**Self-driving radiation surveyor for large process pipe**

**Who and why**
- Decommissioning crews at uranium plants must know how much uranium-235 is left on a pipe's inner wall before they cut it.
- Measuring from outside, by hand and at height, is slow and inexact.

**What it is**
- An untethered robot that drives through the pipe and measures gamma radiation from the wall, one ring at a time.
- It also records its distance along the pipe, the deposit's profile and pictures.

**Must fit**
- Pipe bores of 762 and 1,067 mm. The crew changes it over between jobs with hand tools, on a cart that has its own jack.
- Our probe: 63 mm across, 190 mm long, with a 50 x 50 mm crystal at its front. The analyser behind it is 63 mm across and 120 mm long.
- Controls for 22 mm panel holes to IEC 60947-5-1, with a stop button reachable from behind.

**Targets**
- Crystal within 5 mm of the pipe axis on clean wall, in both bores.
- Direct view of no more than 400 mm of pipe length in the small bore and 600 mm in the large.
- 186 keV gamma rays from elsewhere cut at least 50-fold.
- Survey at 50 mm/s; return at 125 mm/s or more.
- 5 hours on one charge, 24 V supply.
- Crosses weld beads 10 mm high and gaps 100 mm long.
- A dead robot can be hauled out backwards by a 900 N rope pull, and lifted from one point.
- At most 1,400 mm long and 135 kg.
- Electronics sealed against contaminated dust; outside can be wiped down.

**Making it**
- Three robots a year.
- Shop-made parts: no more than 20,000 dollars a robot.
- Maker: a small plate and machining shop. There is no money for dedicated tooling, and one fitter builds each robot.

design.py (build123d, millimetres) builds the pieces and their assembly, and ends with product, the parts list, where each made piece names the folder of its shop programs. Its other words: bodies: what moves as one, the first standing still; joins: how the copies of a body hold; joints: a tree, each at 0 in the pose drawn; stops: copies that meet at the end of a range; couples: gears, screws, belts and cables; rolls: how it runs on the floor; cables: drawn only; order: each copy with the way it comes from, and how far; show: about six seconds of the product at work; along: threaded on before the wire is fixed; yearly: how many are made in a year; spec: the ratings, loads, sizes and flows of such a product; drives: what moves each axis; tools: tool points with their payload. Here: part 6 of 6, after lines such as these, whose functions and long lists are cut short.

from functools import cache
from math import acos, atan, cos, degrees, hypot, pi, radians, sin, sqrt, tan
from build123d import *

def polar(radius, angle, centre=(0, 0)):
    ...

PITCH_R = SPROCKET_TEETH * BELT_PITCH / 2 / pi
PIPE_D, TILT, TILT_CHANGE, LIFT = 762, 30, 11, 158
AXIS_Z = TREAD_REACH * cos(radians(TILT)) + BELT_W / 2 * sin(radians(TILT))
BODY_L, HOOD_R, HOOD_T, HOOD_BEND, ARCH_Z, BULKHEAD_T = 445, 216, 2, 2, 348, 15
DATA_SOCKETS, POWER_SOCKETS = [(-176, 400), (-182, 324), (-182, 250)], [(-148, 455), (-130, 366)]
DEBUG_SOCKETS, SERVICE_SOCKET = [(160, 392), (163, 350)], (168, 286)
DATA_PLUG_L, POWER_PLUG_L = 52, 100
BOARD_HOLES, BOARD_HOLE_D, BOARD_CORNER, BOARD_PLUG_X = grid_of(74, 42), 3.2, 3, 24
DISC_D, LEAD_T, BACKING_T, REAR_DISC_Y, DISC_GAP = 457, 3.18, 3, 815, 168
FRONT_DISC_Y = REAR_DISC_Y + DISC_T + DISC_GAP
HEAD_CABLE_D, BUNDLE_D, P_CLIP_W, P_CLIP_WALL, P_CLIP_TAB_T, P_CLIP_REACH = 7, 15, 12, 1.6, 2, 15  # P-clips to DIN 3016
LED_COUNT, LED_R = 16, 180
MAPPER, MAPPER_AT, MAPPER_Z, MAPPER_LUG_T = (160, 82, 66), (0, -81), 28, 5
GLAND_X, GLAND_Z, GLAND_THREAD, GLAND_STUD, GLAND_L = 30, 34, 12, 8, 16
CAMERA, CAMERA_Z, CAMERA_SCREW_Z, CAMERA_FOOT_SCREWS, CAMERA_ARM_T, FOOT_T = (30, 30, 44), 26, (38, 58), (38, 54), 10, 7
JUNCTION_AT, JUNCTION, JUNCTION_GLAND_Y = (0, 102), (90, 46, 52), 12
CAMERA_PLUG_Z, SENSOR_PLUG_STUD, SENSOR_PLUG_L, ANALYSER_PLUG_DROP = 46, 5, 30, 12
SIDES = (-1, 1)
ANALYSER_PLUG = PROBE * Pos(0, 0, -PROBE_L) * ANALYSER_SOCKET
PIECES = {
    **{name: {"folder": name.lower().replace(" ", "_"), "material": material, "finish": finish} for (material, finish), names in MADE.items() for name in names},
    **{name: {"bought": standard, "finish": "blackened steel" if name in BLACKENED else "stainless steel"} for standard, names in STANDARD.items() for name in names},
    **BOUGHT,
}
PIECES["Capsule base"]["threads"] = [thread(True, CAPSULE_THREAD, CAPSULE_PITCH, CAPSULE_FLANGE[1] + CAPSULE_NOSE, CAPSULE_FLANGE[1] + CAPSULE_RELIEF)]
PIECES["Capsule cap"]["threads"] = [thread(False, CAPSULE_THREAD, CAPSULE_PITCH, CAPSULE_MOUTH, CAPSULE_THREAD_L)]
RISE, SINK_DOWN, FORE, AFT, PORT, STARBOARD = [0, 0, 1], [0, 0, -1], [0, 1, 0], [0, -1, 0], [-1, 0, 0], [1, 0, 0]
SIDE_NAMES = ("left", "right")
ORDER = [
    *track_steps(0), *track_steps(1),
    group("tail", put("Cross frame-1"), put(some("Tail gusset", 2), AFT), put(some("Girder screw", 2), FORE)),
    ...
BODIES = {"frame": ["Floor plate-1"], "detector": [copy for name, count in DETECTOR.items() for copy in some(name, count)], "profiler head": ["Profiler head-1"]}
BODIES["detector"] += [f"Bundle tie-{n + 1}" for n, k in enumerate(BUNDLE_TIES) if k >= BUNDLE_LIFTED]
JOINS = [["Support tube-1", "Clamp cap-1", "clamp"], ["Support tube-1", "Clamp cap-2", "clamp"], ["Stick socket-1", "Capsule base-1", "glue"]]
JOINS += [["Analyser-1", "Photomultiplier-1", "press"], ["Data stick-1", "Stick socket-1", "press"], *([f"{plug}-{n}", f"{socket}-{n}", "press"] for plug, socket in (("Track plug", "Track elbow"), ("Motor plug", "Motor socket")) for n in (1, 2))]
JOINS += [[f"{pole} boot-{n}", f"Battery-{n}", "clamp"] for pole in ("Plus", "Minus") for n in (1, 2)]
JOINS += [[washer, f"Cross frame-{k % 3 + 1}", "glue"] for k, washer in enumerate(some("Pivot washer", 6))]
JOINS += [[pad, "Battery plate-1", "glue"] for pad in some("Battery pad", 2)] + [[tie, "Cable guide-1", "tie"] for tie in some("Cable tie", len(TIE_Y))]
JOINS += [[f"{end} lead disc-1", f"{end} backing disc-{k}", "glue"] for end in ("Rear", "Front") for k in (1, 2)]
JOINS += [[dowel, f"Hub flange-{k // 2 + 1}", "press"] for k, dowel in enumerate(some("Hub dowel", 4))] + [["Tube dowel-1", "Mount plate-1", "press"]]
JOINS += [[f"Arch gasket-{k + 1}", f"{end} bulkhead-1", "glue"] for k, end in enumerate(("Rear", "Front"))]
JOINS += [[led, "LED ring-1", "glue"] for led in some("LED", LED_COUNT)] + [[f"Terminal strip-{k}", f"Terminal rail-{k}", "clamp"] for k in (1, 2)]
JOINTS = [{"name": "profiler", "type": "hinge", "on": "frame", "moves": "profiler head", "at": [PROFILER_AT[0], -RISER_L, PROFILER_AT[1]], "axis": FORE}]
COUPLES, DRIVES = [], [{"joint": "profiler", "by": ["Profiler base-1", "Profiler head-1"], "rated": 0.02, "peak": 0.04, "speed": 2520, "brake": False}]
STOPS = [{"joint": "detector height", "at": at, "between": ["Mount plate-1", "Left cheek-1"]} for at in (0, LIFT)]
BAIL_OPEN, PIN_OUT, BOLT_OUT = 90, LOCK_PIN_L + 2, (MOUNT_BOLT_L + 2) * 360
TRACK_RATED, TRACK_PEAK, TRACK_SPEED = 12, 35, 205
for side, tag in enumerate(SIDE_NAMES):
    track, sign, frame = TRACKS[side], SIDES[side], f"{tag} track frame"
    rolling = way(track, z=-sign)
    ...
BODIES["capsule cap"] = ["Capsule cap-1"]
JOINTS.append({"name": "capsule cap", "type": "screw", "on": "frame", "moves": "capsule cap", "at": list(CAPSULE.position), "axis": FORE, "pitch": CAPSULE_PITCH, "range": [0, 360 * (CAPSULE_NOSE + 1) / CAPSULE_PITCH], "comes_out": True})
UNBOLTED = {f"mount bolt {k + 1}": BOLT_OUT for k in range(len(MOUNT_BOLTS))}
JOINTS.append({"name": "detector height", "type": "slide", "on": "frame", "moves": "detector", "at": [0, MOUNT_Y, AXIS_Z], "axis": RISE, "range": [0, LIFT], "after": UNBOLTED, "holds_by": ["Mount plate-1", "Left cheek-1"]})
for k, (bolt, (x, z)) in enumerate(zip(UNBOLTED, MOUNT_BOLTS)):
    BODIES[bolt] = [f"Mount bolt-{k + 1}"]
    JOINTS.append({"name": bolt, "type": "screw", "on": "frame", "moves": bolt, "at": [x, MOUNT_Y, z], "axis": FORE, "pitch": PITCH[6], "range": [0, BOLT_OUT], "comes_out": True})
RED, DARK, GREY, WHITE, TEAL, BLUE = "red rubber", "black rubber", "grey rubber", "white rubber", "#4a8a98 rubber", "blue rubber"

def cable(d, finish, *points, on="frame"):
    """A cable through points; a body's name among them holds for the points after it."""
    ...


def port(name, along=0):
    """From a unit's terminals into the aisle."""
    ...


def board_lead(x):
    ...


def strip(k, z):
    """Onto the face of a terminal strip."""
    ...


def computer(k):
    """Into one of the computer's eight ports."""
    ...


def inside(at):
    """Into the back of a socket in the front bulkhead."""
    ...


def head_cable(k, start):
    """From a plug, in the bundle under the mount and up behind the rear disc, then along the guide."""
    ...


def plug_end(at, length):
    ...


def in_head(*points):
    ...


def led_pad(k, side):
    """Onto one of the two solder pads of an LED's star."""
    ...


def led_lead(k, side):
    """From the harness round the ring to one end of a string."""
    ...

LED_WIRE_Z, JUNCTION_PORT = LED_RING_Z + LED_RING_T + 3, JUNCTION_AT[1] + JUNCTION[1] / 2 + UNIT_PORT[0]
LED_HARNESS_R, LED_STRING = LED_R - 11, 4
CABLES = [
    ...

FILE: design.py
    *(cable(4, GREY, *computer(2)[::-1], (30, 326, 372), (140, 350, at[1] + 8), *inside(at)) for at in DEBUG_SOCKETS),
    cable(4, BLUE, *port("Network switch", 4), (0, 326, 364), (110, 324, 330), (130, 326, 296), (160, 366, 288), *inside(SERVICE_SOCKET)),
    cable(5, WHITE, *port("Network switch", -16), (-150, 346, 388), *inside(DATA_SOCKETS[0])),
    cable(5, WHITE, *port("Network switch", -32), (-160, 350, 348), *inside(DATA_SOCKETS[1])),
    cable(5, WHITE, *port("Network switch", -44)[:2], (-144, 324, 312), (-150, 328, 292), (-190, 345, 284), (-204, 380, 272), (-190, 410, 260), (DATA_SOCKETS[2][0], 425, DATA_SOCKETS[2][1])),
    cable(3, GREY, *port("Acquisition module", 40), *board_lead(0)[2::-1]),
    cable(4, DARK, *board_lead(BOARD_PLUG_X), (-110, 344, 430), *inside(POWER_SOCKETS[0])),
    cable(4, DARK, *strip(0, 480)[::-1], (-60, 324, 470), (-130, 356, 458), *inside(POWER_SOCKETS[0])),
    # Detector and head
    cable(HEAD_CABLE_D, DARK, *head_cable(2, [*plug_end(POWER_SOCKETS[0], POWER_PLUG_L), (-147, 590, 428)]), *in_head((104, 108, 40), *((JUNCTION[0] / 2 + out, JUNCTION_AT[1] + JUNCTION_GLAND_Y, GLAND_Z) for out in (GLAND_L + 20, GLAND_L + 4, -GLAND_STUD - 2)))),
    cable(HEAD_CABLE_D, TEAL, *head_cable(1, [*plug_end(DATA_SOCKETS[0], DATA_PLUG_L), (-168, 556, 412), (-159, 592, 410)]), *in_head((90, 84, 44), (76, 46, 46), (72, 14, 46), *((CAMERA[0] / 2 + SENSOR_PLUG_L + out, 0, CAMERA_PLUG_Z) for out in (6, 0)))),
    cable(HEAD_CABLE_D, "light grey rubber", *head_cable(0, [*plug_end(DATA_SOCKETS[1], DATA_PLUG_L), (-177, 534, 340), (-167, 556, 382), (-156, 586, 398)]), *in_head((84, 84, 40), (54, 36, 58), *((GLAND_X, MAPPER_AT[1] + MAPPER[1] / 2 + up, MAPPER_Z + GLAND_Z) for up in (GLAND_L + 22, GLAND_L + 4, -GLAND_STUD - 2)))),
    cable(5, DARK, *plug_end(DATA_SOCKETS[2], DATA_PLUG_L), (-140, 536, 290), (-84, 544, 322), (-54, 544, 322), (-28, 540, 294), (-20, 526, 234), (2, 496, 212), (20, 472, 250), (14, 496, 312), "detector", *((ANALYSER_PLUG * Pos(0, 0, SENSOR_PLUG_L + out)).position for out in (40, 8, 0))),
    cable(6, DARK, *in_head((-12, JUNCTION_PORT, 26), (-12, JUNCTION_PORT + 6, 27), (-20, 150, 44), (-46, 134, 62), (-60, 90, 64), (-46, 36, 62), *((-GLAND_X, MAPPER_AT[1] + MAPPER[1] / 2 + up, MAPPER_Z + GLAND_Z) for up in (GLAND_L + 22, GLAND_L + 4, -GLAND_STUD - 2)))),
    *(cable(3, DARK, *in_head((s * 24, JUNCTION_PORT, 26), (s * 26, JUNCTION_PORT + 8, 30), (s * 70, 126, 34), (s * 122, 80, 36), (s * 112, 38, 38), (s * 109, 31, 37))) for s in SIDES),
    cable(2, RED, *in_head((0, JUNCTION_PORT, 24), (0, JUNCTION_PORT + 6, 22), (8, 146, LED_WIRE_Z), *((*polar(LED_HARNESS_R, 90 - 180 / LED_COUNT * k), LED_WIRE_Z) for k in range(1, 2 * LED_COUNT)))),
    *(cable(1.2, RED, *in_head(*led_pad(k, 1)[::-1], *led_pad(k + 1, -1))) for k in range(LED_COUNT) if (k + 1) % LED_STRING),
    *(cable(1.2, finish, *in_head(*led_lead(k + end, side))) for k in range(0, LED_COUNT, LED_STRING) for end, side, finish in ((0, -1, RED), (LED_STRING - 1, 1, DARK))),
    # The service cap's bead chain
    cable(2.4, "stainless steel", *((SERVICE_SOCKET[0] + x, BODY_L + y, SERVICE_SOCKET[1] + z) for x, y, z in ((0, 30, 0), (0, 35, -2), (-6, 36, -20), (-4, 28, -42), (8, 16, -46), (15, 9, -30), (13, 5, -15)))),
]
RUN = 400
RUN_TURN = degrees(RUN / PITCH_R)
TRACK_JOINTS = [f"{tag} track" for tag in SIDE_NAMES]
product = {
    "name": "Pipe crawler",
    "yearly": 3,
    "pieces": PIECES,
    "bodies": BODIES,
    "joins": JOINS,
    "joints": JOINTS,
    "stops": STOPS,
    "couples": COUPLES,
    "drives": DRIVES,
    "rolls": {"along": FORE, "wheels": []},
    "tools": [{"on": "Support tube-1", "at": [0, FRONT_DISC_Y - DISC_GAP / 2, AXIS_Z], "payload_kg": 0}],
    "cables": CABLES,
    "order": ORDER,
    "show": [
        {"light": True, "seconds": 0.2},
        {"move": {"roll": RUN, "profiler": 1440, **dict.fromkeys(TRACK_JOINTS, RUN_TURN)}, "seconds": 2.7, "steady": True},
        {"move": {"roll": 0, "profiler": 2880, **dict.fromkeys(TRACK_JOINTS, 0)}, "seconds": 2.7, "steady": True},
        {"move": {f"{tag} {end} bail": BAIL_OPEN for tag in SIDE_NAMES for end in ("rear", "front")}, "seconds": 0.3},
        {"move": {**UNBOLTED, **{f"{tag} {end} pin": PIN_OUT for tag in SIDE_NAMES for end in ("rear", "front")}}, "seconds": 0.5},
        {"move": {"detector height": LIFT, "left tilt": TILT_CHANGE, "right tilt": TILT_CHANGE}, "seconds": 1.2},
    ],
    "spec": {"grams": 120000, "volts": 24, "run_hours": 5, "loads": [{"on": "Hoist ring-1", "newtons": 1200, "way": RISE}, {"on": "Tow loop-1", "newtons": 900, "way": AFT}, *({"joint": joint, "newton_metres": TRACK_PEAK} for joint in TRACK_JOINTS)]},
}
